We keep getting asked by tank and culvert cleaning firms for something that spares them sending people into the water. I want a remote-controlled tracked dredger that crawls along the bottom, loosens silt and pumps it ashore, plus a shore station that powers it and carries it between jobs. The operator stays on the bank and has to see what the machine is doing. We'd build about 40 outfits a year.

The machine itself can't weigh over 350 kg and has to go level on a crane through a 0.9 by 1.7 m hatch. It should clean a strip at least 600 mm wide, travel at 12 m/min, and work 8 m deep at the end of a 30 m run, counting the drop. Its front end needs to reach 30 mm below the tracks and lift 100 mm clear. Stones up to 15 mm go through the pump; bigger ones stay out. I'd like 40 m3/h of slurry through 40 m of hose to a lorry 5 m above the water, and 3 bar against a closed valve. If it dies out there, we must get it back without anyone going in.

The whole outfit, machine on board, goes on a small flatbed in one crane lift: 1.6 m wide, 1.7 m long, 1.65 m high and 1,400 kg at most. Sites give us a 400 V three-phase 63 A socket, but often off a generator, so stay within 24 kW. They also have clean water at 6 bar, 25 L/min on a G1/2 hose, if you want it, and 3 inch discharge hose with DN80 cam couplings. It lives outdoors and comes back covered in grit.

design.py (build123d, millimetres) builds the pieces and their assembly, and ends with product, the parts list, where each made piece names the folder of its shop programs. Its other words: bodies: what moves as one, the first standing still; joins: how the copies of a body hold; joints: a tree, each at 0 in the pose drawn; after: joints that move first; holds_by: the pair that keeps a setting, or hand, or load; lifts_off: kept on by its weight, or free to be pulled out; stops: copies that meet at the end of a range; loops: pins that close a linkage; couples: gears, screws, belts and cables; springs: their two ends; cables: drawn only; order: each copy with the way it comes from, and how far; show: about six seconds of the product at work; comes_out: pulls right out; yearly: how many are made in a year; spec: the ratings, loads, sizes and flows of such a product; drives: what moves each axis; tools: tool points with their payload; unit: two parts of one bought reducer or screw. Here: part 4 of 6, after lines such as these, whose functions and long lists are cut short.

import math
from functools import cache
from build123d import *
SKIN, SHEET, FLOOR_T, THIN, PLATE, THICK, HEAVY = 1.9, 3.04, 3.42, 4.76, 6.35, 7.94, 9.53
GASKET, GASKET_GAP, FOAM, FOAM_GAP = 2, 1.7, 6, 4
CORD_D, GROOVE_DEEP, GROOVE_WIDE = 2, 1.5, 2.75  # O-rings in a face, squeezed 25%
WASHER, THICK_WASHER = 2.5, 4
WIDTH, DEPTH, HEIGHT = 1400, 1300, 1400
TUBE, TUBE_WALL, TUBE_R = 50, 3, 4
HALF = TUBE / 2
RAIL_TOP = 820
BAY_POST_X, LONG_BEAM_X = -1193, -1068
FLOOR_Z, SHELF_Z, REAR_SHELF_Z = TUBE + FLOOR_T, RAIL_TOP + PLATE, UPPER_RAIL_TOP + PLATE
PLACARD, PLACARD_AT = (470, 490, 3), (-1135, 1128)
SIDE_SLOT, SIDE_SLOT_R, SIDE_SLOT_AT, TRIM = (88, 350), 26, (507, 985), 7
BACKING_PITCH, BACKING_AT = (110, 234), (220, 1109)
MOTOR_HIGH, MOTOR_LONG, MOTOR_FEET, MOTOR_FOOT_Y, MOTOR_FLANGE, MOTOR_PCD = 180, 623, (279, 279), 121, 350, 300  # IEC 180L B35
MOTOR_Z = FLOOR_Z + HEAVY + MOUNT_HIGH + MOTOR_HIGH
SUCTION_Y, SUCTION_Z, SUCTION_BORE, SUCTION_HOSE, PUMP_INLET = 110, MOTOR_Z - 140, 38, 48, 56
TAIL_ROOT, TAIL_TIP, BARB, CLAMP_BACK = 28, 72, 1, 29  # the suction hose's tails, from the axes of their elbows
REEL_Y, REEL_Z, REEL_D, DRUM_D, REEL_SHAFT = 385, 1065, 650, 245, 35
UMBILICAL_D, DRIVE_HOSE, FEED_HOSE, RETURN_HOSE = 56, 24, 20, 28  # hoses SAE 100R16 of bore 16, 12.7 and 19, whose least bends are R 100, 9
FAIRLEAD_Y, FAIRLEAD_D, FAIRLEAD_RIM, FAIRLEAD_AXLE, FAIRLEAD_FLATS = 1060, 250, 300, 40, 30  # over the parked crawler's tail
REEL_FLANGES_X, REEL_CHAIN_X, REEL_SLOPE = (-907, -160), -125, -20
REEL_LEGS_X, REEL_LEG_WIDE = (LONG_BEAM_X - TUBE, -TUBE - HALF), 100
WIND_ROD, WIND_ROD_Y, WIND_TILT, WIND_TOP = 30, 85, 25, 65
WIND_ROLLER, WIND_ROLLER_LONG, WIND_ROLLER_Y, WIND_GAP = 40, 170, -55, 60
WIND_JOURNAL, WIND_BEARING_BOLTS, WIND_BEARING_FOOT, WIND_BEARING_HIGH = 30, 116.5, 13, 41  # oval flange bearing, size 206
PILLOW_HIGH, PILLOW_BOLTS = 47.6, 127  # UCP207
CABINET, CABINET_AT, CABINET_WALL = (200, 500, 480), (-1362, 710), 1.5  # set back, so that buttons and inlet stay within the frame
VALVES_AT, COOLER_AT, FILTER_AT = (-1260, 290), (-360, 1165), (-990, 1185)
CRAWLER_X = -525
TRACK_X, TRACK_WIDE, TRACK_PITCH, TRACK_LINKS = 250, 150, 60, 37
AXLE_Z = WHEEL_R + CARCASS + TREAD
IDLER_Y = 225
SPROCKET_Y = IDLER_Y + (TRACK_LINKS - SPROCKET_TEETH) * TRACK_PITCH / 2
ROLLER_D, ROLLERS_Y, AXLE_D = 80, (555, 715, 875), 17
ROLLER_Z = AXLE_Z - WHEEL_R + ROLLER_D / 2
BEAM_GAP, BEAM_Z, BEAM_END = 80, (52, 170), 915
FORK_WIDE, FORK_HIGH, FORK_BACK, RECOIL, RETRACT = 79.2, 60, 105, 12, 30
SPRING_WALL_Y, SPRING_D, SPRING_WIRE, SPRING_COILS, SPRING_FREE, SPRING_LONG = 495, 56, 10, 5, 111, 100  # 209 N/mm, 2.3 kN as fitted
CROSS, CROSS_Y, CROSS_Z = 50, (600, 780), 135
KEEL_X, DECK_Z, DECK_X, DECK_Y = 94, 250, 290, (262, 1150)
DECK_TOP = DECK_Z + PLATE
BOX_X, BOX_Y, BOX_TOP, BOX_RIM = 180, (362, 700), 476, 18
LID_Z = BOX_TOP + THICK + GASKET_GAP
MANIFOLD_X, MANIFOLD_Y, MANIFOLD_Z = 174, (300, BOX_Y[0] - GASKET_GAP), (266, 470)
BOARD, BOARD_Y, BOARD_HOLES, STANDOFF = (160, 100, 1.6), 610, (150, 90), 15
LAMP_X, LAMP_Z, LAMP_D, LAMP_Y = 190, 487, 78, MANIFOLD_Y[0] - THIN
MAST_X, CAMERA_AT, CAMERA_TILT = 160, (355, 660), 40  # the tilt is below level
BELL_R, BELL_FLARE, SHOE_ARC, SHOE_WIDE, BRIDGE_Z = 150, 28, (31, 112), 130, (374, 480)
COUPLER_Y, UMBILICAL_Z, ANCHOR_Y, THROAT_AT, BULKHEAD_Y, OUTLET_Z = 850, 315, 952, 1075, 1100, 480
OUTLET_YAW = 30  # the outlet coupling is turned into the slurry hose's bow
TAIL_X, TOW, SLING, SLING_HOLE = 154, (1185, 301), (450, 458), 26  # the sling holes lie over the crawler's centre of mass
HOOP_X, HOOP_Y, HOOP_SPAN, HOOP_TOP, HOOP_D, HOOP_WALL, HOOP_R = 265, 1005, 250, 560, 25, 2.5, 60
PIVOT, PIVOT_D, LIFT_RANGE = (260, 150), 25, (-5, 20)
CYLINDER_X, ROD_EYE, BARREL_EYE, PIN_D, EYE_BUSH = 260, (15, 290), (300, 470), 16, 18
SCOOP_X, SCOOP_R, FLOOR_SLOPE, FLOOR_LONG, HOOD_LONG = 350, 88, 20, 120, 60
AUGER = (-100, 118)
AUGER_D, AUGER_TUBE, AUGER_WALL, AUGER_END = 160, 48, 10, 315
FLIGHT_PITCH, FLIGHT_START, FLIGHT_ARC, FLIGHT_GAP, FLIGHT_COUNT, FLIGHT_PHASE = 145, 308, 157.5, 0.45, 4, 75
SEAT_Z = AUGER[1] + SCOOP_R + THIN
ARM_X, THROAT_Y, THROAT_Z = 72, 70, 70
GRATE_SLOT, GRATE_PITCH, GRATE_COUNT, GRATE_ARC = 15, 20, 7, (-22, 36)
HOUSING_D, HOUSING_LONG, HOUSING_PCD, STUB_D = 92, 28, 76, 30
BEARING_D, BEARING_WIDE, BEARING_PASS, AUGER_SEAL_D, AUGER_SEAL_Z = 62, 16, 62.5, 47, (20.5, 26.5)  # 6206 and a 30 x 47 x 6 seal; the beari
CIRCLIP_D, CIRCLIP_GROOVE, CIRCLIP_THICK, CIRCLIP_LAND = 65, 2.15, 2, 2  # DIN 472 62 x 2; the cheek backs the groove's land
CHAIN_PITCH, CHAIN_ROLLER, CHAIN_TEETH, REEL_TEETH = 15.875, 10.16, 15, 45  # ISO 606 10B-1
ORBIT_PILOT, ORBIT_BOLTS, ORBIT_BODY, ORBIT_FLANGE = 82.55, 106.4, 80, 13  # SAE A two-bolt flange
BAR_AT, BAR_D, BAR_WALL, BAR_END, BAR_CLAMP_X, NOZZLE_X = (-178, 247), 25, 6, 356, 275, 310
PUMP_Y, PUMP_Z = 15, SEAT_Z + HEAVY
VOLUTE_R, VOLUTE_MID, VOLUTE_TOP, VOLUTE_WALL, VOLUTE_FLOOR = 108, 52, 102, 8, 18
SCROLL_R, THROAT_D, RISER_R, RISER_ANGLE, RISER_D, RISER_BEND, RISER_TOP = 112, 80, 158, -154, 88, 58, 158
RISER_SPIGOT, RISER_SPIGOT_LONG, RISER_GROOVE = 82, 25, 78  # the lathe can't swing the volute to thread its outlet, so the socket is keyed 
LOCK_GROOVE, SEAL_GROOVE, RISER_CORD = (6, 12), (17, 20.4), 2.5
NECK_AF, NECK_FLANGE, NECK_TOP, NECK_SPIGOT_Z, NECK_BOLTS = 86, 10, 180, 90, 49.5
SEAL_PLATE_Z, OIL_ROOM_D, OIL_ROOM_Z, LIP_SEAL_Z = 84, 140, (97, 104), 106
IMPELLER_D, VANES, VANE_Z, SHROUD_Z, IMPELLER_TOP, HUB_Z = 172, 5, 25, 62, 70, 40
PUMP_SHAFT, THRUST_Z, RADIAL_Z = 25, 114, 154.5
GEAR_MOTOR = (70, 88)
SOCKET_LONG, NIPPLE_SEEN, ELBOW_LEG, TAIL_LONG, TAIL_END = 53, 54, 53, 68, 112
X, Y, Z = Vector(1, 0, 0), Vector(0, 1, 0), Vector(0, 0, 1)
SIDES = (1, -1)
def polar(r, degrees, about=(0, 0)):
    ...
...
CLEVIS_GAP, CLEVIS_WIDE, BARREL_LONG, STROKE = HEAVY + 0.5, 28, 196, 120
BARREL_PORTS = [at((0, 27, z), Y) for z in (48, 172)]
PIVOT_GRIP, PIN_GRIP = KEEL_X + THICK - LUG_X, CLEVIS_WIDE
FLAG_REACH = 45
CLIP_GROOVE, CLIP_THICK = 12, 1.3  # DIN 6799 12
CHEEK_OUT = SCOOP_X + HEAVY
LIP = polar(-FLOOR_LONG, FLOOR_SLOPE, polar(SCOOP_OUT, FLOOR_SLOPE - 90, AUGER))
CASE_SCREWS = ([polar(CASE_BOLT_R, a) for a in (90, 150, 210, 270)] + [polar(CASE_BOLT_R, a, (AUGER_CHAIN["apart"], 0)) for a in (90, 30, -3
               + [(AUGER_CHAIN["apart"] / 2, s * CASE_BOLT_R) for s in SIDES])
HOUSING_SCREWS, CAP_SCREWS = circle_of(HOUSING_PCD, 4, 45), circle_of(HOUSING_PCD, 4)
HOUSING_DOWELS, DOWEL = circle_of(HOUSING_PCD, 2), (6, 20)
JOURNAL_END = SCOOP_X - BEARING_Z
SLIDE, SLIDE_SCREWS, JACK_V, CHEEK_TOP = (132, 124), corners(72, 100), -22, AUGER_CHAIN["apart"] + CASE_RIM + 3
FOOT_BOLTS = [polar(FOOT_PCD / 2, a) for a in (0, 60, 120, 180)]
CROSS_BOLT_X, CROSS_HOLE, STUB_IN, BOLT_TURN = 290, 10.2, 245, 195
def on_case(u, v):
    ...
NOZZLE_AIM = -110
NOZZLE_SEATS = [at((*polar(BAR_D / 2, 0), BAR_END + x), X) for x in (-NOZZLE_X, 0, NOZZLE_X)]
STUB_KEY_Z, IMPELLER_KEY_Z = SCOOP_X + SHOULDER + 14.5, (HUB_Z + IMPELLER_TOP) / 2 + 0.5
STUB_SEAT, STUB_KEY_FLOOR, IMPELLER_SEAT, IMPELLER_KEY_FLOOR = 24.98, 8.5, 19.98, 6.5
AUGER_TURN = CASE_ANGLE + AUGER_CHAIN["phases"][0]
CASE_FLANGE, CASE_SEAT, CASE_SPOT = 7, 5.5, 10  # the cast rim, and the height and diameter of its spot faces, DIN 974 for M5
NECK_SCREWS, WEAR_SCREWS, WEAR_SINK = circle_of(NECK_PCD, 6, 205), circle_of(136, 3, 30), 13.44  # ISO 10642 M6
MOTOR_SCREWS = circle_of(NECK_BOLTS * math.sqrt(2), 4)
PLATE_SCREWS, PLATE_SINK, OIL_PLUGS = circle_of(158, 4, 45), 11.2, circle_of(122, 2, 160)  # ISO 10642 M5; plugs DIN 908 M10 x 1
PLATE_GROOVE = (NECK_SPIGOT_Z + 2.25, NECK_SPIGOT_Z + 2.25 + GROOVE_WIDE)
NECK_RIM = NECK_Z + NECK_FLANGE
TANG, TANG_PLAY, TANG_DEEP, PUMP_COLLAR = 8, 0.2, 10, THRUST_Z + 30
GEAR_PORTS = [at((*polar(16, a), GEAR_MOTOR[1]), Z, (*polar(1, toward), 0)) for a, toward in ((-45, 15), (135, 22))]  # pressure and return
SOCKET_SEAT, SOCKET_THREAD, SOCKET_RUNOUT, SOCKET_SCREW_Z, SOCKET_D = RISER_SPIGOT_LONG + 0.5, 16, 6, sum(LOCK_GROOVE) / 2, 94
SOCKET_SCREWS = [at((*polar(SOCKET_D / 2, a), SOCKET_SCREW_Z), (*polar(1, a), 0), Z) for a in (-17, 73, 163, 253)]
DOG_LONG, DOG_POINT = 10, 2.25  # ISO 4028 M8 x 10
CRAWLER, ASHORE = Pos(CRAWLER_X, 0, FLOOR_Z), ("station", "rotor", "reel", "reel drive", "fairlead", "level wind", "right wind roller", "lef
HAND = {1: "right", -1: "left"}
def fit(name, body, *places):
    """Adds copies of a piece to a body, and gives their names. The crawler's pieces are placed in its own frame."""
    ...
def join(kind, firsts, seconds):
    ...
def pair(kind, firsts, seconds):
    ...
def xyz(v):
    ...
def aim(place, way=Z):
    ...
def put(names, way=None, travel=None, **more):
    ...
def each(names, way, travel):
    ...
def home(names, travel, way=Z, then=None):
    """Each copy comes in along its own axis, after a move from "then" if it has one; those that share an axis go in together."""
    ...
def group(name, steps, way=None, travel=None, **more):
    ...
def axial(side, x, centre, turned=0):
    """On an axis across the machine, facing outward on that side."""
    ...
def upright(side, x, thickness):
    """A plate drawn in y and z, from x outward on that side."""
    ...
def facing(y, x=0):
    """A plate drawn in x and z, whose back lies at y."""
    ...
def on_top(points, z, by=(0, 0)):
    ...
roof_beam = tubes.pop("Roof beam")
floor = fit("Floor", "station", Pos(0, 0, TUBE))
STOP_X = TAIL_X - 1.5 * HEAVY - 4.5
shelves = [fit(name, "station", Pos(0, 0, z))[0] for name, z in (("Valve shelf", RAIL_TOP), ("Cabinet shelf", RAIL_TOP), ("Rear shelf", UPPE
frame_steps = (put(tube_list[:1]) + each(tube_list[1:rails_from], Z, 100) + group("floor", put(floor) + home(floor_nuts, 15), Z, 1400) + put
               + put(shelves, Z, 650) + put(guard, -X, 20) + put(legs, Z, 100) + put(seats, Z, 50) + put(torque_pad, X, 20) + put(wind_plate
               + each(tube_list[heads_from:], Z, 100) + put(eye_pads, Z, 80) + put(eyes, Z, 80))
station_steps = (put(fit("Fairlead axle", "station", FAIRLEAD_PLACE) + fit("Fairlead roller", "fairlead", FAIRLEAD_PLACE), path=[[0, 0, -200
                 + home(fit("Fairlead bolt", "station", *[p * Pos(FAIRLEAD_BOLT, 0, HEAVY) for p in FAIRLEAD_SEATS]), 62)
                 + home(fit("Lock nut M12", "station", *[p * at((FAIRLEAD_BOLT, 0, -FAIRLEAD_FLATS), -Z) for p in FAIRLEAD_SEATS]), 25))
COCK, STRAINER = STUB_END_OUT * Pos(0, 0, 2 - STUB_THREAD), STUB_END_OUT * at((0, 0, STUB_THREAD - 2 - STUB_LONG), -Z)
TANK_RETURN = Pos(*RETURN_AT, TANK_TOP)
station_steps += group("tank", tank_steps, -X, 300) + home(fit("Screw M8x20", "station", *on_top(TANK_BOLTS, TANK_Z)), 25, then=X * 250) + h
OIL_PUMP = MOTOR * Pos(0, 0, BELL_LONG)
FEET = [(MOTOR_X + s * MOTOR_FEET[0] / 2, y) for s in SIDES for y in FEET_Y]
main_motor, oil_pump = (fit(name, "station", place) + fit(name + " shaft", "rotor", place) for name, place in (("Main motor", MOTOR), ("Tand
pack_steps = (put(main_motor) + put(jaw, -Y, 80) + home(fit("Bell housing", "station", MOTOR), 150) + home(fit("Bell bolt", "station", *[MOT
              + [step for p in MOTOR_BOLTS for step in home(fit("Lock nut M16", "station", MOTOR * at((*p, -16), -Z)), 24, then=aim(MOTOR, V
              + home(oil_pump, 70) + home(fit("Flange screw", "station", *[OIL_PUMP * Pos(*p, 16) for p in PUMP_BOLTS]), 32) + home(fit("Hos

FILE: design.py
station_steps += (home(fit("Rubber mount", "station", *on_top(FEET, FLOOR_Z + HEAVY)), 20) + group("power pack", pack_steps, path=[[0, 0, 110], [0, -40, 0], [150, 0, 0], [0, -1300, 0]])
                  + home(fit("Lock nut M12", "station", *on_top(FEET, MOTOR_Z - MOTOR_HIGH + 18)), 18))
SUCTION_TAILS = [COCK * at((0, 0, COCK_LONG), X, -Y), OIL_PUMP * PUMP_ELBOW]
suction_clamps = fit("Suction clamp", "station", *[tail * Pos(0, 0, TAIL_TIP - CLAMP_BACK) for tail in SUCTION_TAILS])
pair("clamp", suction_clamps, ["Suction cock-1", oil_pump[0]])
station_steps += home(suction_clamps, 45, then=X * 100)


def shelf_unit(name, place, ports, returns, bolts, foot, screw):
    return (put(fit(name, "station", place), Z, 600) + home(fit(screw, "station", *[place * Pos(*p, foot) for p in bolts]), 22)
            + home(fit("Hose end", "station", *[place * p for p in ports]) + fit("Return end", "station", *[place * p for p in returns]), 20))


VALVES, COOLER, FILTER = Pos(*VALVES_AT, SHELF_Z), Pos(*COOLER_AT, REAR_SHELF_Z), Pos(*FILTER_AT, REAR_SHELF_Z)
station_steps += (shelf_unit("Valve block", VALVES, VALVE_PORTS, VALVE_RETURNS, VALVE_BOLTS, 12, "Screw M6x20") + shelf_unit("Oil cooler", COOLER, [], COOLER_PORTS, COOLER_BOLTS, 4, "Screw M6x12")
                  + shelf_unit("Return filter", FILTER, [], FILTER_PORTS, FILTER_BOLTS, 8, "Screw M6x16"))

# Cabinet
BOX = Pos(*CABINET_AT, SHELF_Z)
DOOR = BOX * at((DOOR_X, 0, 0), X)
cabinet = fit("Cabinet", "station", BOX)
RAIL_PLACES = [BOX * at((CABINET[0] - 5, CABINET[1] / 2, z), -X) for z in RAILS_Z]
rails = fit("DIN rail", "station", *RAIL_PLACES)
DEVICE_PLACES = {name: RAIL_PLACES[rail] * Pos(along - CABINET[1] / 2, 0, 0) for name, (rail, along, _) in DEVICES.items()}
devices = [fit(name, "station", place)[0] for name, place in DEVICE_PLACES.items()]
pair("snap", devices, [rails[rail] for rail, _, _ in DEVICES.values()])
glands = [fit(f"Gland M{d}", "station", BOX * place)[0] for d, place in zip(GLANDS_D, CABINET_GLANDS)]
door = fit("Cabinet door", "door", DOOR)
door_ribs = fit("Door rib", "door", *[BOX * at((-FOAM_GAP, CABINET[1] / 2, z + SHEET / 2), -Z, Y) for z in DOOR_RIBS_Z])
join("weld", door_ribs, door)
door_gasket = fit("Door gasket", "station", BOX * at((-FOAM, 0, 0), X))
join("glue", door_gasket, cabinet)  # by its adhesive back
STOP, START, RESET, ANTENNA, HANDLE, DISPLAY = (BOX * at((DOOR_X, *where), -X) for where in (STOP_AT, START_AT, RESET_AT, ANTENNA_AT, ISOLATOR_AT, DISPLAY_AT))
LATCHES = {body: BOX * at((DOOR_X, *where), -X, -Y) for body, where in zip(("lower latch", "upper latch"), LATCH_AT)}
HINGES, INLET, DOOR_AXIS = [BOX * Pos(0, 0, z) for z in HINGES_Z], BOX * INLET_SEAT, (BOX * Pos(*HINGE_PIN, HINGES_Z[0])).position
DOOR_OPEN = math.degrees(math.atan2(DOOR_AXIS.X + WIDTH - TUBE_R, DOOR_AXIS.Y - DEPTH + TUBE - TUBE_R))  # against the corner post
DOOR_HOLES = [place * Pos(p) for place, points in ((HANDLE, HANDLE_SCREWS), (DISPLAY, DISPLAY_SCREWS)) for p in points]
EARTHS = [BOX * at((-FOAM_GAP, *DOOR_STUD), X, -Z), at((LONG_BEAM_X - HALF - 22, CABINET_AT[1] + GLANDS_Y[1] + 75, RAIL_TOP), -Z, -Y)]
studs = fit("Earth stud", "door", EARTHS[0]) + fit("Earth stud", "station", EARTHS[1])  # welded on before painting, and left bare
pair("weld", studs, door + shelves[1:2])
frame_steps += home(studs[1:], 100, then=X * -350)


def earth(body, place, travel, then=None):
    """The lug and nut on an earthing stud."""
    return home(fit("Earth lug", body, place * Pos(0, 0, STUD_FOOT)), travel, then=then) + home(fit("Lock nut M6", body, place * Pos(0, 0, STUD_FOOT + LUG_THICK)), travel, then=then)


def latch(body, place):
    return (home(fit("Latch body", "door", place) + fit("Latch spindle", body, place), 30) + home(fit("Button nut", "door", place * at((0, 0, -SHEET), -Z)), 30)
            + home(fit("Latch cam", body, place), 20, -Z) + home(fit("Screw M6x10", body, place * at((0, 0, -LATCH_LONG - CAM[2]), -Z)), 14))


door_steps = (put(door) + put(door_ribs, X, 20) + home(studs[:1], 20) + earth("door", EARTHS[0], 20) + [step for body, place in LATCHES.items() for step in latch(body, place)]
              + home(fit("Start button", "door", START) + fit("Reset button", "door", RESET) + fit("Stop button", "door", STOP), 50)
              + home(fit("Antenna", "door", ANTENNA) + fit("Isolator handle", "door", HANDLE) + fit("Display", "door", DISPLAY), 50)
              + home(fit("Button nut", "door", *[place * at((0, 0, -SHEET), -Z) for place in (STOP, START, RESET, ANTENNA)]), 50)
              + home(fit("Door screw", "door", *[p * Pos(0, 0, 4) for p in DOOR_HOLES]), 18) + home(fit("Lock nut M4", "door", *[p * at((0, 0, -SHEET), -Z) for p in DOOR_HOLES]), 12)
              + [step for h in HINGES for step in put(fit("Door hinge", "station", h) + fit("Hinge leaf", "door", h), Y, 40)]
              + home(fit("Rail screw", "door", *[h * p * Pos(0, 0, LEAF) for h in HINGES for p in HINGE_DOOR_SCREWS]), 10))
panel_steps = put(cabinet) + home(rails, 300) + home(fit("Rail screw", "station", *[p * Pos(x, 0, 1) for p in RAIL_PLACES for x in RAIL_SCREWS]), 20) + home(devices, 280) + put(door_gasket, -X, 20)
cabinet_steps = (group("cabinet", panel_steps, -X, 300) + home(fit("Screw M6x10", "station", *[BOX * Pos(*p, CABINET_WALL) for p in CABINET_BOLTS]), 40, then=X * -300) + home(glands, 100, then=X * -300)
                 + earth("station", EARTHS[1], 100, X * -350) + home(fit("Mains inlet", "station", INLET), 130) + home(fit("Door screw", "station", *[INLET * Pos(*p, 4) for p in INLET_SCREWS]), 110)
                 + home(fit("Lock nut M4", "station", *[INLET * at((*p, -GLAND_PLATE), -Z) for p in INLET_SCREWS]), 25, then=X * -200)
                 + group("door", door_steps, path=[[0, 16, 0], [-100, 0, 0]]) + home(fit("Rail screw", "station", *[h * p * Pos(0, 0, LEAF) for h in HINGES for p in HINGE_WALL_SCREWS]), 16, then=X * -100))
handset = fit("Handset", "station", Pos(-1320, 900, FLOOR_Z) * Rot(0, 0, 90))  # in the open side, under the cabinet
join("rests", handset, floor)
station_steps += put(handset, path=[[0, 0, 10], [-200, 0, 0]])

# Reel
REEL = (REEL_Y, REEL_Z)
REEL_AXLE = axial(1, REEL_SHAFT_X[0], REEL, 90)
reel_shaft, union_key = fit("Reel shaft", "reel", REEL_AXLE), fit("Union key", "reel", REEL_AXLE * at((UNION_KEY_FLOOR, 0, UNION_KEY_Z), X, Z))
ENTRY = axial(1, REEL_FLANGES_X[0], REEL)
SADDLE = ENTRY * at((ENTRY_R, SADDLE_Y, 0), -Z)
flanges = fit("Entry flange", "reel", ENTRY) + fit("Reel flange", "reel", axial(1, REEL_FLANGES_X[1], REEL))
drum = fit("Reel drum", "reel", axial(1, REEL_FLANGES_X[0] + THIN, REEL))
reel_sprocket = fit("Reel sprocket", "reel", axial(1, REEL_CHAIN_X - THICK / 2, REEL, REEL_SLOPE + REEL_CHAIN["phases"][0]))
coil = fit("Umbilical coil", "reel", axial(1, FIRST_TURN, REEL))
UNION = axial(1, UNION_X[0], REEL)
union = fit("Union body", "station", UNION) + fit("Union sleeve", "reel", UNION)
pillows = fit("Pillow block", "station", *[axial(1, x, REEL) for x in REEL_LEGS_X])
RINGS = [axial(-s, -s * x, REEL, 90) for s, x in zip((-1, 1), REEL_LEGS_X)]
pillow_rings = fit("Pillow block ring", "reel", *RINGS)
join("weld", flanges, reel_shaft + drum)
join("weld", reel_sprocket, reel_shaft)
reel_steps = (put(reel_shaft) + put(flanges[1:], X, 130) + put(drum, -X, 900) + put(flanges[:1], -X, 260) + put(reel_sprocket, X, 90) + put(coil, in_place="wound")
              + home(union_key, 10) + put(union, -X, 240)
              + put(fit("Reel spacer", "reel", axial(1, REEL_CHAIN_X + THICK / 2, REEL)), X, 70) + put([pillows[0], pillow_rings[0]], -X, 60) + put([pillows[1], pillow_rings[1]], X, 60)
              + home(fit("Set screw", "reel", *[p * RING_SCREW for p in RINGS], UNION * SLEEVE_SCREW), 45) + home(fit("Hose end", "station", *[UNION * p for p in UNION_PORTS]) + fit("Return elbow", "station", UNION * UNION_RETURN), 20)
              + home(fit("Hose elbow", "reel", *[UNION * p for p in SLEEVE_PORTS[:2]]) + fit("Return elbow", "reel", UNION * SLEEVE_PORTS[2]), 20)
              + home(fit("Umbilical saddle", "reel", SADDLE), 40) + home(fit("Screw M8x16", "reel", *[ENTRY * at((*p, -SADDLE_FOOT), -Z) for p in SADDLE_SCREWS]), 20))
PILLOW_FEET = [Pos(x, REEL_Y + s * PILLOW_BOLTS / 2, REEL_Z - PILLOW_HIGH) for x in REEL_LEGS_X for s in SIDES]
station_steps += (group("reel", reel_steps, Z, 700) + home(fit("Washer M12", "station", *[p * Pos(0, 0, 18) for p in PILLOW_FEET]), 80)
                  + home(fit("Pillow bolt", "station", *[p * Pos(0, 0, 18 + WASHER) for p in PILLOW_FEET]), 80)
                  + [step for p in PILLOW_FEET for step in home(fit("Lock nut M12", "station", p * at((0, 0, -HEAVY), -Z)), 20, then=Y * 6 * (p.position.Y - REEL_Y))]
                  + home(fit("Screw M6x12", "station", UNION * Pos(0, -TORQUE_ARM, 6)), 14))


def end_screw(body, place):
    """The washer and locked screw that hold a hub on its shaft."""
    return home(fit("End washer", body, place), 10) + home(fit("Lock washer M8", body, place * Pos(0, 0, 3)), 10) + home(fit("End screw", body, place * Pos(0, 0, 3 + WASHER)), 22)


def chain_sprocket(body, seat):
    return home(fit("Chain sprocket", body, seat), 32) + end_screw(body, seat * Pos(0, 0, HUB_LONG))


# Level wind: the reel's motor turns the self-reversing spindle, and that turns the reel by the chain, so the rollers move one pitch for each turn that is laid
REEL_DRIVE = axial(1, REEL_MOTOR_X, REEL_MOTOR, 180)
SPINDLE, WIND_BEARING = axial(1, REEL_MOTOR_X, REEL_MOTOR, REEL_SLOPE + REEL_CHAIN["phases"][1]), axial(-1, -WIND_PLATE_X, REEL_MOTOR)
REEL_PORTS, REEL_EARS = [REEL_DRIVE * p for p in orbit_ports(REEL_MOTOR_LONG)], [REEL_DRIVE * Pos(p) for p in circle_of(ORBIT_BOLTS, 2)]
WIND = Pos(WIND_X, *REEL_MOTOR) * Rot(-WIND_TILT, 0, 0)
WIND_AXLES = {hand + " wind roller": WIND * Pos(*p, WIND_TOP + HEAVY) for hand, p in zip(HAND.values(), WIND_ROLLERS)}
spindle_steps = (put(fit("Wind spindle", "reel drive", SPINDLE) + fit("Wind follower", "level wind", WIND))
                 + put(fit("Wind bearing", "station", WIND_BEARING) + fit("Wind bearing ring", "reel drive", WIND_BEARING), X, 110) + home(fit("Set screw", "reel drive", WIND_BEARING * WIND_SET_SCREW), 20))
carriage_steps = (put(fit("Wind carriage", "level wind", WIND * Pos(0, 0, WIND_TOP)))
                  + [step for body, place in WIND_AXLES.items() for step in home(fit("Wind roller axle", "level wind", place) + fit("Wind roller", body, place), 20)]
                  + home(fit("Wind strap", "level wind", WIND * Pos(0, WIND_ROLLER_Y, WIND_TOP + HEAVY + WIND_ROLLER_LONG)), 20)
                  + home(fit("Motor screw", "level wind", *[place * end * Pos(0, 0, HEAVY) for place in WIND_AXLES.values() for end in WIND_ROLLER_ENDS]), 27))
station_steps += (group("wind spindle", spindle_steps, Z, 600)
                  + home(fit("Motor screw", "station", *[WIND_BEARING * Pos(*p, WIND_BEARING_FOOT) for p in circle_of(WIND_BEARING_BOLTS, 2)]), 27)
                  + home(fit("Wind rod", "station", axial(1, REEL_MOTOR_X + HEAVY, WIND_ROD_AT)), 1000) + home(fit("Motor screw", "station", axial(-1, -REEL_MOTOR_X, WIND_ROD_AT)), 27)
                  + group("wind carriage", carriage_steps, Z, 500) + home(fit("Screw M8x20", "level wind", *[WIND * Pos(*p, WIND_TOP + HEAVY) for p in WIND_BOLTS]), 22))
HOOD_X = REEL_LEGS_X[1] - HALF - SHEET
hood_band = fit("Hood band", "station", at((HOOD_X - HOOD_BAR[1] / 2, 0, 0), X))
hood_cheeks = fit("Hood cheek", "station", upright(1, HOOD_X, SHEET), upright(1, HOOD_X - HOOD_BAR[1] - SHEET, SHEET))
join("weld", hood_band, hood_cheeks)
station_steps += (end_screw("reel", axial(1, REEL_LEGS_X[1] - PILLOW_RING[0], REEL)) + put(fit("Reel motor", "station", REEL_DRIVE) + fit("Reel motor shaft", "reel drive", SPINDLE), path=[[-55, 0, 0], [0, 0, 600]])
                  + home(fit("Reel motor bolt", "station", *[p * Pos(0, 0, HEAVY) for p in REEL_EARS]), 38) + home(fit("Lock nut M10", "station", *[p * at((0, 0, -ORBIT_FLANGE), -Z) for p in REEL_EARS]), 14, then=Z * 60)
                  + home(fit("Stub key", "reel drive", SPINDLE * at((STUB_KEY_FLOOR, 0, WIND_KEY_Z), X, Z)), 10) + chain_sprocket("reel drive", SPINDLE * Pos(0, 0, PINION_X - REEL_MOTOR_X)) + home(fit("Hose end", "station", *REEL_PORTS), 20)
                  + put(fit("Reel chain", "station", axial(1, REEL_CHAIN_X, REEL, REEL_SLOPE)), in_place="wound")
                  + group("chain hood", put(hood_band) + put(hood_cheeks[:1], X, 20) + put(hood_cheeks[1:], -X, 20), -Y, 900)
                  + home(fit("Hood screw", "station", *[axial(1, REEL_LEGS_X[1] + HALF, p) for p in HOOD_SCREWS]), 60))

# Sheets: their M5 screws are tapped straight into the 3 wall of the tubes, whose four turns hold 7 kN
sheets = (fit("Front side sheet", "station", upright(1, 0, SKIN)) + fit("Rear side sheet", "station", upright(1, 0, SKIN)), fit("Gauge sheet", "station", upright(-1, WIDTH, SKIN)),
          fit("Cooler sheet", "station", facing(DEPTH + SKIN)) + fit("Motor sheet", "station", facing(DEPTH + SKIN)), fit("End panel", "station", facing(0)), fit("Roof sheet", "station", *ROOF_PLACES))
trim, placard = fit("Slot trim", "station", axial(1, 0, SIDE_SLOT_AT)), fit("Placard", "station", at((PLACARD_AT[0], -SKIN, PLACARD_AT[1]), -Y))
join("snap", trim, sheets[0][:1])
join("glue", placard, sheets[3])  # by adhesive film
BACKING = axial(1, -THIN, BACKING_AT)
backed = put(sheets[0][:1]) + put(fit("Sheet backing", "station", BACKING), -X, 20) + home(fit("Rail screw", "station", *[BACKING * Pos(*p, THIN + SKIN) for p in corners(*BACKING_PITCH)]), 10)
sheet_steps = (put(roof_beam, Z, 100) + home(fit("Sheet screw", "station", *[cleat * Pos(*p, THIN) for cleat in CLEATS for p in CLEAT_HOLES]), 14)
               + group("backed sheet", backed, X, 80) + [step for some, way in zip((sheets[0][1:], *sheets[1:]), (X, -X, Y, -Y, Z)) for step in put(some, way, 80)]
               + home(fit("Sheet screw", "station", *SHEET_SCREWS), 14) + put(trim, X, 20) + put(placard, -Y, 20))

# Chassis: deck, keels and lugs are welded first, and their pivot holes reamed in line before the track beams cover them.
# The valve box is welded tight all round, and leak-tested at 1.5 bar
cross_tubes = fit("Cross tube", "chassis", *[at((-BEAM_IN, y, CROSS_Z), X) for y in CROSS_Y])
keels, pivot_lugs = (fit(name, "chassis", *[upright(s, x, THICK) for s in SIDES]) for name, x in (("Keel plate", KEEL_X), ("Pivot lug", LUG_X)))
deck = fit("Deck", "chassis", Pos(0, 0, DECK_Z))
inner_plates, outer_plates = (fit(name, "chassis", *[upright(s, x, PLATE) for s in SIDES]) for name, x in (("Inner beam plate", BEAM_IN), ("Outer beam plate", BEAM_OUT)))
beam_caps = fit("Beam cap", "chassis", *[Pos(s * TRACK_X, 0, CAP_Z) for s in SIDES])
spring_walls = fit("Spring wall", "chassis", *[at((s * TRACK_X, SPRING_WALL_Y + THICK, AXLE_Z), -Y) for s in SIDES])
ties = fit("Motor tie", "chassis", *[at((0, SPROCKET_Y + s * TIE_Y, AXLE_Z), Y * s) for s in SIDES])
ribs = fit("Tail rib", "chassis", *[upright(s, TAIL_X - THICK / 2, THICK) for s in SIDES])
brackets = fit("Cylinder bracket", "chassis", *[upright(s, CYLINDER_X - HEAVY / 2, HEAVY) for s in SIDES])
pads = fit("Box pad", "chassis", *[Pos(s * BOARD_HOLES[0] / 2, 0, DECK_TOP) for s in SIDES])
box_front, box_back, box_flange = fit("Box front", "chassis", facing(BOX_IN)), fit("Box back", "chassis", facing(BOX_Y[1])), fit("Box flange", "chassis", Pos(0, 0, BOX_TOP))
box_sides = fit("Box side", "chassis", *[upright(s, BOX_X - THIN, THIN) for s in SIDES])
bulkheads = fit("Water bulkhead", "chassis", facing(BULKHEAD_Y + HEAVY, -RISER[0])) + fit("Hose bulkhead", "chassis", facing(BULKHEAD_Y + HEAVY, RISER[0]))
tow_eyes = fit("Tow eye", "chassis", *[upright(s, TAIL_X - HEAVY / 2, HEAVY) for s in SIDES])
OUTLET_ROOT = Pos(RISER[0] - HOSE_BULKHEAD, BULKHEAD_Y + HEAVY, OUTLET_Z)
OUTLET = OUTLET_ROOT * Rot(0, 0, OUTLET_YAW) * at((HOSE_BULKHEAD, HEAVY, 0), Y, -X)
outlet_plate, outlet_gusset = fit("Outlet plate", "chassis", OUTLET * Pos(0, 0, -HEAVY)), fit("Outlet gusset", "chassis", OUTLET_ROOT * Pos(0, 0, -HOSE_BULKHEAD))
join("weld", ["Hose bulkhead-1"], outlet_plate + outlet_gusset)
join("weld", outlet_plate, outlet_gusset)
WATER_IN = at((-RISER[0], BULKHEAD_Y - 12, OUTLET_Z), -Y)
water_socket = fit("Water socket", "chassis", WATER_IN * Pos(0, 0, -WATER_SOCKET[1]))
hoops = fit("Guard hoop", "chassis", *[at((s * HOOP_X, HOOP_Y, DECK_TOP), Z, Y) for s in SIDES])
join("weld", cross_tubes, keels + inner_plates)
join("weld", ties, inner_plates + ribs)
pair("weld", beam_caps, spring_walls)
join("weld", deck, keels + pivot_lugs + ribs + pads + brackets + box_front + box_sides + box_back + bulkheads + tow_eyes + hoops)
for plates in (inner_plates, outer_plates):
    pair("weld", plates * 2, beam_caps + spring_walls)
join("weld", box_sides + box_flange, box_front + box_back)
join("weld", box_sides, box_flange)
join("weld", brackets, box_front + box_back)
pair("weld", tow_eyes + water_socket, bulkheads * 2)
bridge, web = fit("Shoe bridge", "chassis", facing(BULKHEAD_Y + HEAVY)), fit("Shoe web", "chassis", upright(1, -THICK / 2, THICK))
shoe = fit("Bend shoe", "chassis", Pos(0, *polar(BELL_R, SHOE_ARC[0] - 90, SHOE_AT)) * Rot(SHOE_ARC[0], 0, 0))
join("weld", bridge, bulkheads + web)
join("weld", web, shoe)
chassis_steps = group("keel frame", put(deck) + put(pivot_lugs, -Z, 50) + put(keels, -Z, 50)) + put(ribs, -Z, 50) + put(cross_tubes, X, 420)
for k, s in enumerate(SIDES):
    chassis_steps += put([inner_plates[k]], X * s, 150) + each([beam_caps[k], spring_walls[k]], X * s, 150) + put([outer_plates[k]], X * s, 50)
chassis_steps += put(ties, -Z, 120) + put(pads, Z, 30) + put(box_front, Z, 50) + put(box_sides, Z, 230) + put(box_back, Y, 30) + put(box_flange, Z, 30) + put(brackets + bulkheads + hoops, Z, 300) + put(tow_eyes + water_socket, Y, 60)
chassis_steps += each(outlet_gusset + outlet_plate + bridge + web + shoe, Y, 60)
crawler_steps = group("chassis", chassis_steps)


def wheel(name, body, carrier, centre, side, long, span):
    """A roller or idler on its axle, packed with grease. At each end a hard sleeve, on which the seal runs, shuts the bearing's inner ring in against the side plate."""
    middle = axial(side, TRACK_X, centre)
    rim, shaft = fit(name, body, middle), fit(name + " axle", carrier, middle)
    steps = put(rim) + home(shaft, span)
    for end in (middle, middle * Rot(180, 0, 0)):
        seat = end * Pos(0, 0, long / 2 - WHEEL_SEAT)
        outer, inner, seal = fit("Wheel bearing", body, seat), fit("Wheel bearing ring", carrier, seat), fit("Wheel seal", body, seat * Pos(0, 0, 11))
        join("press", outer + seal, rim)  # N7 seats, drawn at their nominal size
        sleeve = fit("Seal sleeve", carrier, seat * Pos(0, 0, 10))
        join("press", inner + sleeve, shaft)
        steps += put(outer + inner, aim(end), 25) + home(sleeve, 15) + home(seal, 15)
    return steps


TRAVEL_PORTS, tension_nuts = {}, []

for s in SIDES:
    hand, drive = HAND[s], axial(s, BEAM_IN, (SPROCKET_Y, AXLE_Z), 90)
    shaft = drive * Rot(0, 0, 180) * Pos(0, 0, SHOULDER)
    TRAVEL_PORTS[s] = [drive * p for p in orbit_ports(TRAVEL_MOTOR_LONG)]
    ears = [drive * Pos(p) for p in circle_of(ORBIT_BOLTS, 2)]
    crawler_steps += (put(fit("Travel motor", "chassis", drive) + fit("Travel motor shaft", hand + " sprocket", shaft * Pos(0, 0, -SHOULDER)), path=[[-s * 72, 0, 0], [0, 0, -250]])
                      + home(fit("Travel motor bolt", "chassis", *[p * Pos(0, 0, PLATE) for p in ears]), 38) + home(fit("Lock nut M12", "chassis", *[p * at((0, 0, -ORBIT_FLANGE), -Z) for p in ears]), 18)
                      + home(fit("Track sprocket", hand + " sprocket", shaft * Pos(0, 0, SPROCKET_PLANE)), 60) + end_screw(hand + " sprocket", shaft * Pos(0, 0, SPROCKET_HUB)))
    for k, y in enumerate(ROLLERS_Y, 1):
        crawler_steps += (group(f"{hand} roller {k}", wheel("Roller", f"{hand} roller {k}", "chassis", (y, ROLLER_Z), s, ROLLER_LONG, BEAM_GAP), -Z, 90)
                          + home(fit("Roller screw", "chassis", *[axial(s, TRACK_X, (y, ROLLER_Z)) * at((0, 0, e * (BEAM_GAP / 2 + PLATE)), Z * e) for e in SIDES]), 22))
    line = at((s * TRACK_X, FORK_Y, AXLE_Z), Y)
    seat_at = SPRING_WALL_Y - SPRING_LONG - FORK_Y
    fork = hand + " fork"
    spring = fit("Recoil spring", fork, line * Pos(0, 0, seat_at))
    spring_seat, stop = fit("Spring seat", fork, line * Pos(0, 0, seat_at - PLATE)), fit("Recoil stop", fork, line * Pos(0, 0, seat_at))
    join("weld", spring_seat, stop)
    nuts = fit("Thin nut M16", fork, *[line * Pos(0, 0, z) for z in (THICK, seat_at - PLATE - 16, seat_at - PLATE - 8)])
    fork_steps = (put(fit("Idler fork", fork, Pos(s * TRACK_X, IDLER_Y, AXLE_Z))) + home(fit("Tension rod", fork, line * Pos(0, 0, 199)), 20) + each(nuts, Y, 200)
                  + group(hand + " spring seat", put(spring_seat) + put(stop, Y, 20), Y, 200) + home(spring, 200)
                  + group(hand + " idler", wheel("Idler", hand + " idler", fork, (IDLER_Y, AXLE_Z), s, IDLER_LONG, FORK_GAP), -Y, 120)
                  + home(fit("Guide screw", fork, *[axial(s, TRACK_X, (IDLER_Y, AXLE_Z)) * at((0, 0, e * FORK_WIDE / 2), Z * e) for e in SIDES]), 22))
    tension_nuts += fit("Lock nut M16", fork, line * Pos(0, 0, SPRING_WALL_Y + THICK - FORK_Y))
    # The endless track is levered on with the idler drawn back by RETRACT
    crawler_steps += (group(fork, fork_steps, -Y, 380) + put(tension_nuts[-1:], path=[[0, 28, 0], [0, 0, 12], [s * 120, 0, 0]])
                      + put(fit("Track", "chassis", at((s * TRACK_X, IDLER_Y, AXLE_Z), X)), in_place="wound") + home(fit("Hose end", "chassis", *TRAVEL_PORTS[s]), 20))

# Valve box and deck fittings
BOARD_Z = PAD_TOP + STANDOFF
LAMPS = [at((s * LAMP_X, LAMP_Y, LAMP_Z), -Y) for s in SIDES]
ANCHOR = at((0, THROAT_AT, UMBILICAL_Z), Y, -X)
CAMERA = at((MAST_X + PLATE, *CAMERA_AT), (0, *polar(-1, CAMERA_TILT))) * Pos(-CAMERA_PAD.position)
box_lid, camera_bracket = fit("Box lid", "chassis", Pos(0, 0, LID_Z)), fit("Camera bracket", "chassis", upright(1, MAST_X, PLATE))
join("weld", box_lid, camera_bracket)
slurry_clamp = fit("Slurry clamp", "chassis", OUTLET * at((0, 0, CLAMP_BACK - OUTLET_TAIL), -Z, -X))
join("clamp", slurry_clamp, ["Outlet coupling-1"])
side_elbows = fit("Hose elbow", "chassis", *SIDE_PORTS) + fit("Return elbow", "chassis", MANIFOLD_RETURN)
crawler_steps += (put(fit("Manifold gasket", "chassis", facing(BOX_Y[0] + (GASKET - GASKET_GAP) / 2)), -Y, 20) + put(fit("Manifold", "chassis", Pos()), -Y, 180)
                  + home(fit("Screw M6x20", "chassis", *[at((x, BOX_IN, z), Y) for x, z in MANIFOLD_SCREWS]), 22)
                  + home(fit("Hose elbow", "chassis", *FRONT_PORTS, *LIFT_PORTS), 20) + [step for elbow in side_elbows for step in home([elbow], 14.5, then=Y * -130)]
                  + home(fit("Standoff", "chassis", *on_top(STANDOFFS, PAD_TOP)), 10) + put(fit("Driver board", "chassis", Pos(0, BOARD_Y, BOARD_Z)), Z, 230)
                  + home(fit("Board screw", "chassis", *on_top(STANDOFFS, BOARD_Z + BOARD[2])), 10) + home(fit("Gland M12", "chassis", *LAMP_GLANDS) + fit("Gland M16", "chassis", REAR_GLAND), 12)
                  + put(fit("Lid gasket", "chassis", Pos(0, 0, BOX_TOP + THICK - (GASKET - GASKET_GAP) / 2)), Z, 20) + group("box lid", put(box_lid) + put(camera_bracket, Z, 20), Z, 20)
                  + home(fit("Screw M6x16", "chassis", *on_top(LID_SCREWS, LID_Z + PLATE)), 20)
                  + put(fit("Umbilical anchor", "chassis", ANCHOR), path=[[0, -60, 0], [0, 0, 300]]) + home(fit("Flange screw", "chassis", *on_top(ANCHOR_SCREWS, DECK_TOP + ANCHOR_FOOT)), 32)
                  + home(fit("Lock nut M10", "chassis", *[at((*p, DECK_Z), -Z) for p in ANCHOR_SCREWS]), 16)
                  + put(fit("Umbilical coupler", "chassis", Pos()), Z, 300) + home(fit("Screw M8x30", "chassis", *on_top(COUPLER_SCREWS, DECK_TOP + 10)), 32)
                  + home(fit("Lock nut M8", "chassis", *[at((*p, DECK_Z), -Z) for p in COUPLER_SCREWS]), 16) + home(fit("Hose end", "chassis", *COUPLER_PORTS) + fit("Return end", "chassis", COUPLER_RETURN), 20)
                  + home(fit("Camera", "chassis", CAMERA), 30, X) + home(fit("Lock washer M8", "chassis", CAMERA * CAMERA_PAD * Pos(0, 0, PLATE)), 10)
                  + home(fit("Screw M8x20", "chassis", CAMERA * CAMERA_PAD * Pos(0, 0, PLATE + WASHER)), 22)
                  + home(fit("Outlet coupling", "chassis", OUTLET), 90) + home(slurry_clamp, 50, then=Z * 150)
                  + home(fit("Screw M10x20", "chassis", *[OUTLET * Pos(*p, 10) for p in OUTLET_BOLTS]), 22) + home(fit("Hose end", "chassis", WATER_IN), 20))
lamp_steps = put(fit("Lamp bracket", "chassis", facing(MANIFOLD_Y[0]))) + home(fit("Lamp", "chassis", *LAMPS), 30) + home(fit("Screw M8x16", "chassis", *[p * at((0, 4, -THIN), -Z) for p in LAMPS]), 20)
crawler_steps += group("lamps", lamp_steps, Z, 80) + home(fit("Screw M6x16", "chassis", *[at((x, LAMP_Y, z), -Y) for x, z in LAMP_BAR_SCREWS]), 70)

# Scoop: TIG welded
shell = fit("Scoop shell", "head", Pos(0, *LIP) * Rot(FLOOR_SLOPE, 0, 0))
cheeks = fit("Right cheek", "head", upright(1, SCOOP_X, HEAVY)) + fit("Left cheek", "head", upright(-1, SCOOP_X, HEAVY))
arms = fit("Lift arm", "head", *[upright(s, ARM_X, THICK) for s in SIDES])
throat, seat = fit("Throat wall", "head", Pos()), fit("Pump seat", "head", Pos(0, PUMP_Y, SEAT_Z))
lugs, clamps = (fit(name, "head", *[upright(s, x - HEAVY / 2, HEAVY) for s in SIDES]) for name, x in (("Lift lug", CYLINDER_X), ("Bar clamp", BAR_CLAMP_X)))
bosses, bushes = (fit(name, "head", *[axial(s, BOSS_X[0], PIVOT) for s in SIDES]) for name in ("Pivot boss", "Pivot bush"))
grate_ribs = fit("Grate rib", "head", *[upright(1, (k + 1 - GRATE_COUNT / 2) * GRATE_PITCH - THIN / 2, THIN) for k in range(GRATE_COUNT - 1)])
JACK_LUG = at((SCOOP_X, *on_case(CHEEK_TOP, JACK_V)), (0, *polar(1, CASE_ANGLE)), X)
jack_lug = fit("Jack lug", "head", JACK_LUG)
join("weld", jack_lug, cheeks[:1])
join("weld", shell, cheeks + arms + throat + seat + lugs + clamps + grate_ribs)
join("weld", arms, throat + seat)
join("weld", throat, seat)
pair("weld", bosses, arms)
pair("press", bushes, bosses)
head_steps = (put(shell) + put(cheeks[:1], X, 30) + put(cheeks[1:], -X, 30) + home(jack_lug, 20) + each(grate_ribs, Y, 60) + put(throat, Y, 60) + put(arms, Y, 100) + put(seat, Z, 30) + put(lugs, Y + Z, 60) + put(clamps, Z, 60)
              + home(bosses, 40) + home(bushes, 40))

# Auger: the flights are of opposite hands and feed the middle
AUGER_TURN += round((BOLT_TURN - AUGER_TURN) * CHAIN_TEETH / 360) * 360 / CHAIN_TEETH
auger_tube = fit("Auger tube", "auger", axial(1, 0, AUGER, AUGER_TURN))
auger_steps = put(auger_tube)
for s in SIDES:
    flights = fit(HAND[s].title() + " flight", "auger", *[axial(1, s * (FLIGHT_START - k * FLIGHT_PITCH * FLIGHT_ARC / 360), AUGER, FLIGHT_PHASE + k * FLIGHT_ARC) for k in range(FLIGHT_COUNT)])
    join("weld", flights, auger_tube)
    pair("weld", flights, flights[1:])
    auger_steps += [step for k, name in enumerate(flights) for step in put([name], Vector(0, *polar(1, FLIGHT_PHASE + (k + 0.5) * FLIGHT_ARC)), 90)]
dowels = fit("Dowel", "head", *[axial(1, CHEEK_OUT - DOWEL[1], p) for p in moved(HOUSING_DOWELS, AUGER)])  # they take the chain's pull from the housing
join("press", dowels, cheeks[:1])
head_steps += home(dowels, 25)
# Each bearing is pressed onto its stub on the bench, by its inner ring; a sleeve on its outer ring then pushes both through the cheek into the housing
stub_steps_in = []
for s in SIDES:
    inward, journal = axial(-s, -SCOOP_X, AUGER), axial(-s, -JOURNAL_END, AUGER)
    housing, outer, seal = fit("Bearing housing", "head", inward), fit("Auger bearing", "head", journal), fit("Auger seal", "head", inward * Pos(0, 0, AUGER_SEAL_Z[0]))
    inner, circlip, turned = fit("Auger bearing ring", "auger", journal), fit("Bearing circlip", "head", inward * Pos(0, 0, CIRCLIP_LAND)), axial(s, 0, AUGER, AUGER_TURN)
    stub = fit("Drive stub" if s > 0 else "Idle stub", "auger", turned)
    join("press", outer + seal, housing)  # H7 seats, drawn at their nominal size
    join("press", inner, stub)
    join("snap", circlip, housing)
    head_steps += (group(HAND[s] + " auger housing", put(housing) + put(seal, X * s, 30), path=[[-s * 15, 0, 0], [0, -160, 0]])
                   + home(fit("Housing screw", "head", *[inward * Pos(*p, HOUSING_LONG) for p in HOUSING_SCREWS]), 38))
    cross = turned * Pos(0, 0, CROSS_BOLT_X)
    stub_steps_in += (group(HAND[s] + " auger stub", put(stub) + put(outer + inner, X * -s, 110), X * s, 120) + put(circlip, X * s, 60)
                      + home(fit("Cross bolt", "auger", cross * at((AUGER_TUBE / 2, 0, 0), X)), 52))
head_steps += group("auger", auger_steps, -Y, 200) + stub_steps_in
CAP, STUB = axial(-1, CHEEK_OUT, AUGER), axial(1, 0, AUGER, AUGER_TURN)
head_steps += home(fit("Bearing cap", "head", CAP), 10) + home(fit("Screw M6x10", "head", *[CAP * Pos(*p, SHEET) for p in CAP_SCREWS]), 14)

# Auger drive: the case is packed with grease. Housings, cap, slide and motor are bedded on flange sealant, and the screws through the cheeks
# and the cross bolts are set with sealing thread lock
AUGER_DRIVE, CASE = axial(1, SCOOP_X - HEAVY, AUGER_MOTOR, CASE_ANGLE), axial(1, CHEEK_OUT + GASKET_GAP, AUGER, CASE_ANGLE)
AUGER_PORTS = [AUGER_DRIVE * at(p.position, X, -Y) for p in orbit_ports(CHAIN_MOTOR_LONG)]
AUGER_PINION = AUGER_DRIVE * Rot(0, 0, AUGER_CHAIN["phases"][1])
SLIDE_SEATS, AUGER_EARS = ([AUGER_DRIVE * at((*p, z), -Z) for p in points] for points, z in ((SLIDE_SCREWS, 0), (circle_of(ORBIT_BOLTS, 2), -ORBIT_FLANGE)))
head_steps += (home(fit("Stub key", "auger", STUB * at((STUB_KEY_FLOOR, 0, STUB_KEY_Z), X, Z)), 10) + chain_sprocket("auger", STUB * Pos(0, 0, SCOOP_X + SHOULDER))
               + put(fit("Motor slide", "head", AUGER_DRIVE), -X, 30) + home(fit("Lock washer M8", "head", *SLIDE_SEATS), 10) + home(fit("Screw M8x20", "head", *[p * Pos(0, 0, WASHER) for p in SLIDE_SEATS]), 22)
               + home(fit("Jack screw", "head", JACK_LUG * Pos(-HEAVY / 2, 0, THIN)), 30)
               + put(fit("Auger motor", "head", AUGER_DRIVE) + fit("Auger motor shaft", "auger drive", AUGER_PINION), -X, 70) + home(fit("Thick washer", "head", *AUGER_EARS), 10, then=Y * -120)
               + home(fit("Motor screw", "head", *[p * Pos(0, 0, THICK_WASHER) for p in AUGER_EARS]), 27, then=Y * -120) + chain_sprocket("auger drive", AUGER_PINION * Pos(0, 0, SHOULDER + HEAVY))
               + put(fit("Auger chain", "head", axial(1, SCOOP_X + CHAIN_PLANE, AUGER, CASE_ANGLE)), in_place="wound")
               + home(fit("Case gasket", "head", CASE * Pos(0, 0, -(GASKET + GASKET_GAP) / 2)), 70) + home(fit("Chain case", "head", CASE), 70)
               + home(fit("Case screw", "head", *[CASE * Pos(*p, CASE_SEAT) for p in CASE_SCREWS]), 18) + home(fit("Hose elbow", "head", *AUGER_PORTS), 20))

# Water jet bar
BAR = axial(1, -BAR_END, BAR_AT, NOZZLE_AIM)
BAR_ELBOW = axial(1, BAR_END, BAR_AT, 88)
bar, bar_plug, bar_elbow = fit("Jet bar", "head", BAR), fit("Bar plug", "head", axial(-1, BAR_END, BAR_AT)), fit("Bar elbow", "head", BAR_ELBOW)
join("weld", bar, bar_plug + bar_elbow)
head_steps += (group("jet bar", put(bar) + home(bar_plug + bar_elbow, 20), X, 700) + home(fit("Jet nozzle", "head", *[BAR * p for p in NOZZLE_SEATS]), 10)
               + home(fit("Clamp screw", "head", *[Pos(s * BAR_CLAMP_X, BAR_AT[0], BAR_AT[1] + BAR_D / 2 + 12) for s in SIDES]), 16))

# Slurry pump
PUMP = Pos(0, PUMP_Y, PUMP_Z)
PUMP_MOTOR, SOCKET = PUMP * Pos(0, 0, NECK_TOP + HEAVY), PUMP * Pos(*RISER, RISER_TOP)
ELBOW = SOCKET * Pos(0, 0, SOCKET_LONG + NIPPLE_SEEN)
TAIL = ELBOW * at((0, ELBOW_LEG, ELBOW_LEG), Y)
tail_clamp = fit("Slurry clamp", "head", TAIL * Pos(0, 0, TAIL_END - CLAMP_BACK) * Rot(0, 0, -120))
join("clamp", tail_clamp, ["Hose tail-1"])
neck, pump_shaft = fit("Pump neck", "head", PUMP), fit("Pump shaft", "impeller", PUMP)
thrust = [fit(name, body, *[PUMP * Pos(0, 0, THRUST_Z + 15 * k) for k in (0, 1)]) for name, body in (("Thrust bearing", "head"), ("Thrust bearing ring", "impeller"))]
radial = [fit(name, body, PUMP * Pos(0, 0, RADIAL_Z)) for name, body in (("Radial bearing", "head"), ("Radial bearing ring", "impeller"))]
seal_seat, seal_head = fit("Seal seat", "head", PUMP * Pos(0, 0, SEAL_PLATE_Z)), fit("Seal head", "impeller", PUMP * Pos(0, 0, IMPELLER_TOP))
# The seal's head grips by its rubber bellows and its seat by a rubber cup, drawn as plain rings
join("press", thrust[1] + radial[1] + seal_head, pump_shaft)
seal_plate, lip_seal = fit("Seal plate", "head", PUMP), fit("Pump lip seal", "head", PUMP * Pos(0, 0, LIP_SEAL_Z))
pair("press", seal_seat + lip_seal, seal_plate + neck)
shaft_steps = put(pump_shaft) + put([thrust[0][1], thrust[1][1]], -Z, 110) + put([thrust[0][0], thrust[1][0]], -Z, 100)
neck_steps = (put(neck) + home(lip_seal, 80) + group("pump shaft", shaft_steps, Z, 150) + put(fit("Bearing spacer", "head", PUMP * Pos(0, 0, PUMP_COLLAR)), Z, 40) + put(radial[0] + radial[1], Z, 35)
              + group("seal plate", put(seal_plate) + put(fit("Plate seal", "head", PUMP * Pos(0, 0, sum(PLATE_GROOVE) / 2)), Z, 20), -Z, 70)
              + home(fit("Plate screw", "head", *[PUMP * at((*p, SEAL_PLATE_Z), -Z) for p in PLATE_SCREWS]), 20) + home(fit("Oil plug", "head", *[PUMP * Pos(*p, NECK_RIM) for p in OIL_PLUGS]), 12)
              + put(seal_seat + seal_head, -Z, 70) + home(fit("Impeller key", "impeller", PUMP * at((IMPELLER_KEY_FLOOR, 0, IMPELLER_KEY_Z), X, Z)), 10)
              + put(fit("Impeller", "impeller", PUMP), -Z, 40) + end_screw("impeller", PUMP * at((0, 0, HUB_Z), -Z)))
pump_steps = (put(fit("Volute", "head", PUMP)) + put(fit("Wear plate", "head", PUMP * Pos(0, 0, VOLUTE_FLOOR)), Z, 100)
              + home(fit("Wear screw", "head", *[PUMP * Pos(*p, VOLUTE_FLOOR + PLATE) for p in WEAR_SCREWS]), 20)
              + put(fit("Pump gasket", "head", PUMP * Pos(0, 0, VOLUTE_TOP - (GASKET - GASKET_GAP) / 2)), Z, 20) + group("pump cartridge", neck_steps, Z, 180)
              + home(fit("Neck screw", "head", *[PUMP * Pos(*p, NECK_RIM) for p in NECK_SCREWS[1:]]) + fit("Neck pillar", "head", PUMP * Pos(*NECK_SCREWS[0], NECK_RIM)), 24) + put(fit("Bearing spacer", "head", PUMP * Pos(0, 0, RADIAL_Z + 15)), Z, 20)
              + put(fit("Neck seal", "head", PUMP * Pos(0, 0, NECK_TOP - GROOVE_DEEP / 2)), Z, 20) + put(fit("Motor plate", "head", PUMP * Pos(0, 0, NECK_TOP)), Z, 20)
              + put(fit("Motor seal", "head", PUMP_MOTOR * Pos(0, 0, GROOVE_DEEP / 2)), Z, 20) + put(fit("Pump motor", "head", PUMP_MOTOR) + fit("Pump motor shaft", "impeller", PUMP_MOTOR), Z, 30)
              + home(fit("Tie screw", "head", *[PUMP_MOTOR * Pos(*p, GEAR_MOTOR[1]) for p in MOTOR_SCREWS]), 115) + home(fit("Hose elbow", "head", *[PUMP_MOTOR * p for p in GEAR_PORTS]), 20)
              + put(fit("Riser seal", "head", SOCKET * Pos(0, 0, sum(SEAL_GROOVE) / 2)), Z, 20) + home(fit("Riser socket", "head", SOCKET), 40)
              + home(fit("Dog screw", "head", *[SOCKET * p * Pos(0, 0, DOG_LONG - (SOCKET_D - RISER_GROOVE) / 2) for p in SOCKET_SCREWS]), 12) + home(fit("Riser nipple", "head", SOCKET * Pos(0, 0, SOCKET_LONG - 14)), 20)
              + home(fit("Riser elbow", "head", ELBOW), 20) + home(fit("Hose tail", "head", TAIL), 20) + home(tail_clamp, 50))
head_steps += group("pump", pump_steps, Z, 200) + home(fit("Neck screw", "head", *[Pos(0, PUMP_Y, SEAT_Z) * at((*p, 0), -Z) for p in FOOT_BOLTS]), 24)


def pinned(body, place):
    """A headed pin through a clevis, and the clip in its groove."""
    pin, clip = fit("Cylinder pin", body, place), fit("Cylinder clip", body, place * Pos(0, 0, -PIN_GRIP - 0.25 - CLIP_THICK))
    join("snap", clip, pin)
    return home(pin, PIN_GRIP + 10) + home(clip, 25, -X)


crawler_steps += group("head", head_steps, -Y, 400)
CYLINDER_WAY = Vector(0, ROD_EYE[0] - BARREL_EYE[0], ROD_EYE[1] - BARREL_EYE[1]).normalized()
BANJOS = {}
for s in SIDES:
    hand = HAND[s]
    barrel, ram = (at((s * CYLINDER_X, *eye), CYLINDER_WAY, (X * s).cross(CYLINDER_WAY)) for eye in (BARREL_EYE, ROD_EYE))
    BANJOS[s] = [barrel * at(p.position, Y, X * s) for p in BARREL_PORTS]
    outside = axial(s, KEEL_X + THICK, PIVOT)
    pin, flag = fit("Pivot pin", "chassis", outside), fit("Pin flag", "chassis", outside)
    join("weld", pin, flag)
    eye_bushes = [fit("Eye bush", body, axial(s, CYLINDER_X - 4.5, eye))[0] for body, eye in (("chassis", BARREL_EYE), ("head", ROD_EYE))]
    pair("press", eye_bushes, [brackets[s < 0], lugs[s < 0]])
    crawler_steps += (group(hand + " pivot pin", put(pin) + home(flag, 20), path=[[s * 54, 0, 0], [0, 0, -300]]) + home(fit("Screw M8x16", "chassis", outside * Pos(FLAG_REACH, 0, PLATE)), 20, then=Z * -300)
                      + home(eye_bushes, 15) + put(fit("Lift barrel", hand + " barrel", barrel) + fit("Lift rod", hand + " rod", ram), CYLINDER_WAY.cross(X), 150)
                      + pinned(hand + " barrel", axial(s, CYLINDER_X + CLEVIS_WIDE / 2, BARREL_EYE, -90))
                      + pinned(hand + " rod", axial(s, CYLINDER_X + CLEVIS_WIDE / 2, ROD_EYE, -90))
                      + home(fit("Banjo", hand + " barrel", *BANJOS[s]), 15))
lock_steps = [step for s, hand in HAND.items() for place in [axial(-s, -STOP_X, TOW)] for step in put(fit("Lock body", "station", CRAWLER * place) + fit("Lock pin", hand + " lock pin", place), X * -s, 45)]
ORDER = frame_steps + station_steps + cabinet_steps + group("crawler", crawler_steps, -Y, 1300) + lock_steps + sheet_steps


# ---------------------------------------------------------------- hoses and cables

HOSE, GREY_HOSE, CORD, WIRE, EARTH = "black rubber", "light grey rubber", "black rubber", "dark grey plastic", "green plastic"


def lead(d, finish, *stops):
    """A hose or cable through places and points; a body's name holds for the stops that follow it, and an end's z points away from its port."""
    way = []
    for stop in stops:
        if isinstance(stop, str):
            body = stop
        else:
            place = (Pos() if body in ASHORE else CRAWLER) * (stop if isinstance(stop, Location) else Pos(stop))
            way.append([body, place.position, aim(place) if isinstance(stop, Location) else None])
    way[-1][2] *= -1
    for (_, before, _), here, (_, after, _) in zip(way, way[1:], way[2:]):
        come, go = here[1] - before, after - here[1]
        here[2] = here[2] or (come.normalized() * go.length + go.normalized() * come.length).normalized()
    return {"d": d, "finish": finish, "through": [[body, xyz(point), xyz(direction)] for body, point, direction in way]}


def mouths(places, fitting=STRAIGHT_OUT, on=Pos()):
    return [on * p * fitting for p in places]


def umbilical_way():
    """The taut umbilical of the parked crawler: round the shoe, round the fairlead, and between the level wind's rollers to the top of the coil."""
    bends = [(CRAWLER_X, (SHOE_AT[0], FLOOR_Z + SHOE_AT[1]), BELL_R + UMBILICAL_D / 2), (WIND_X, FAIRLEAD, (FAIRLEAD_D + UMBILICAL_D) / 2), (WIND_X, REEL, LAYERS_R[2])]
    leaves = [math.degrees(math.atan2(b[1] - a[1], b[0] - a[0]) - math.acos((ra - rb) / math.dist(a, b))) for (_, a, ra), (_, b, rb) in zip(bends, bends[1:])]
    wraps = [spread(-90, leaves[0], 5)[1:], spread(*leaves, 3), leaves[1:]]
    places = [at((x, *polar(r, a, centre)), (0, *polar(1, a + 90))) for (x, centre, r), angles in zip(bends, wraps) for a in angles]
    return [*places[:-1], places[-1] * Rot(180, 0, 0)]


def terminal(name, along, end):
    """On the upper (1) or lower (-1) face of a device in the cabinet."""
    return DEVICE_PLACES[name] * at((along, -end * DEVICES[name][2][1] / 2, 28), -Y * end)

def door_loop(lane):
    """The door's wires hang side by side in a loop at the hinges, which lets it open."""
    y = CABINET_AT[1] + DOOR_STUD[0] + 8 * lane
    return [at((-1345, y, 980), -Z), "station", at((-1297, y, 880), X), at((-1250, y, 980), Z)]


oil_out, valve_at, cooler_at, filter_at = (mouths(p, on=on) for p, on in ((PUMP_PORTS, OIL_PUMP), (VALVE_RETURNS + VALVE_PORTS, VALVES), (COOLER_PORTS, COOLER), (FILTER_PORTS, FILTER)))
union_at, sleeve_at = mouths(UNION_PORTS, on=UNION) + mouths([UNION_RETURN], ELBOW_OUT, UNION), mouths(SLEEVE_PORTS, ELBOW_OUT, UNION)
reel_at, front_at, side_at, lift_at = mouths(REEL_PORTS), mouths(FRONT_PORTS, ELBOW_OUT), mouths([*SIDE_PORTS, MANIFOLD_RETURN], ELBOW_OUT), mouths(LIFT_PORTS, ELBOW_OUT)
coupler_at, auger_at, gear_at = mouths([*COUPLER_PORTS, COUPLER_RETURN]), mouths(AUGER_PORTS, ELBOW_OUT), mouths(GEAR_PORTS, ELBOW_OUT, PUMP_MOTOR)
travel_at, banjo_at = ({s: mouths(places[s], fitting) for s in SIDES} for places, fitting in ((TRAVEL_PORTS, STRAIGHT_OUT), (BANJOS, BANJO_OUT)))
down = [BOX * place * Pos(0, 0, z) for place in CABINET_GLANDS for z in (-10, 34)]
saddle_at = [ENTRY * at((ENTRY_R + r, SADDLE_Y + 25, z - SADDLE_HIGH), Y) for r, z in ((0, -15), (-16, 1), (9, 10), (-12, 17))]
inlet_plug, valve_plugs, lamp_plugs = (on_top(p, BOARD_Z + BOARD[2], (0, BOARD_Y)) for p in ([BOARD_INLET], BOARD_VALVES, BOARD_LAMPS))

CABLES = [
    # Oil: the large pump section drives the slurry pump and the small one everything else; all returns pass the filter and the cooler
    lead(SUCTION_HOSE, HOSE, "station", *[tail * Pos(0, 0, TAIL_ROOT) for tail in SUCTION_TAILS]),
    lead(DRIVE_HOSE, HOSE, "station", oil_out[0], (-1069, 434, 525), (-1102, 556, 634), (-1157, 599, 739), (-1214, 539, 845), valve_at[2]),
    lead(FEED_HOSE, HOSE, "station", oil_out[1], (-1052, 338, 530), (-1053, 482, 629), (-1117, 601, 745), (-1214, 579, 842), valve_at[1]),
    lead(DRIVE_HOSE, HOSE, "station", valve_at[5], (-1251, 596, 961), (-1145, 655, 1004), (-1039, 614, 1048), union_at[1]),
    lead(FEED_HOSE, HOSE, "station", valve_at[6], (-1226, 585, 950), (-1146, 633, 989), (-1062, 599, 1043), union_at[0]),
    lead(RETURN_HOSE, HOSE, "station", union_at[2], (-1001, 716, 1136), filter_at[1]),
    lead(RETURN_HOSE, HOSE, "station", valve_at[0], (-1246, 599, 889), (-1142, 709, 945), (-1064, 839, 1013), filter_at[2]),
    lead(RETURN_HOSE, HOSE, "station", filter_at[0], cooler_at[0]),
    lead(RETURN_HOSE, GREY_HOSE, "station", cooler_at[1], (-855, 1103, 1312), (-954, 852, 1278), (-1034, 725, 1119), (-1047, 752, 908), (-979, 722, 736), (-939, 598, 667), (-948, 514, 680), (-1006, 442, 724),
         at((-1108, 422, 751), -X), at((-1184, 424, 720), -X - Z), TANK_RETURN * STRAIGHT_OUT),
    lead(16, HOSE, "station", valve_at[3], at((-1187, 586, 899), (2, 1, 0)), reel_at[1]),
    lead(16, HOSE, "station", valve_at[4], at((-1153, 586, 915), (2, 1, 0.3)), reel_at[0]),
    lead(DRIVE_HOSE, HOSE, "reel", sleeve_at[0], at((-947, 313, 1244), (-2, 8, 18)), at((-957, 382, 1332), (-1, 18, 9)), at((-959, 490, 1329), (0, 17, -10)), saddle_at[0]),
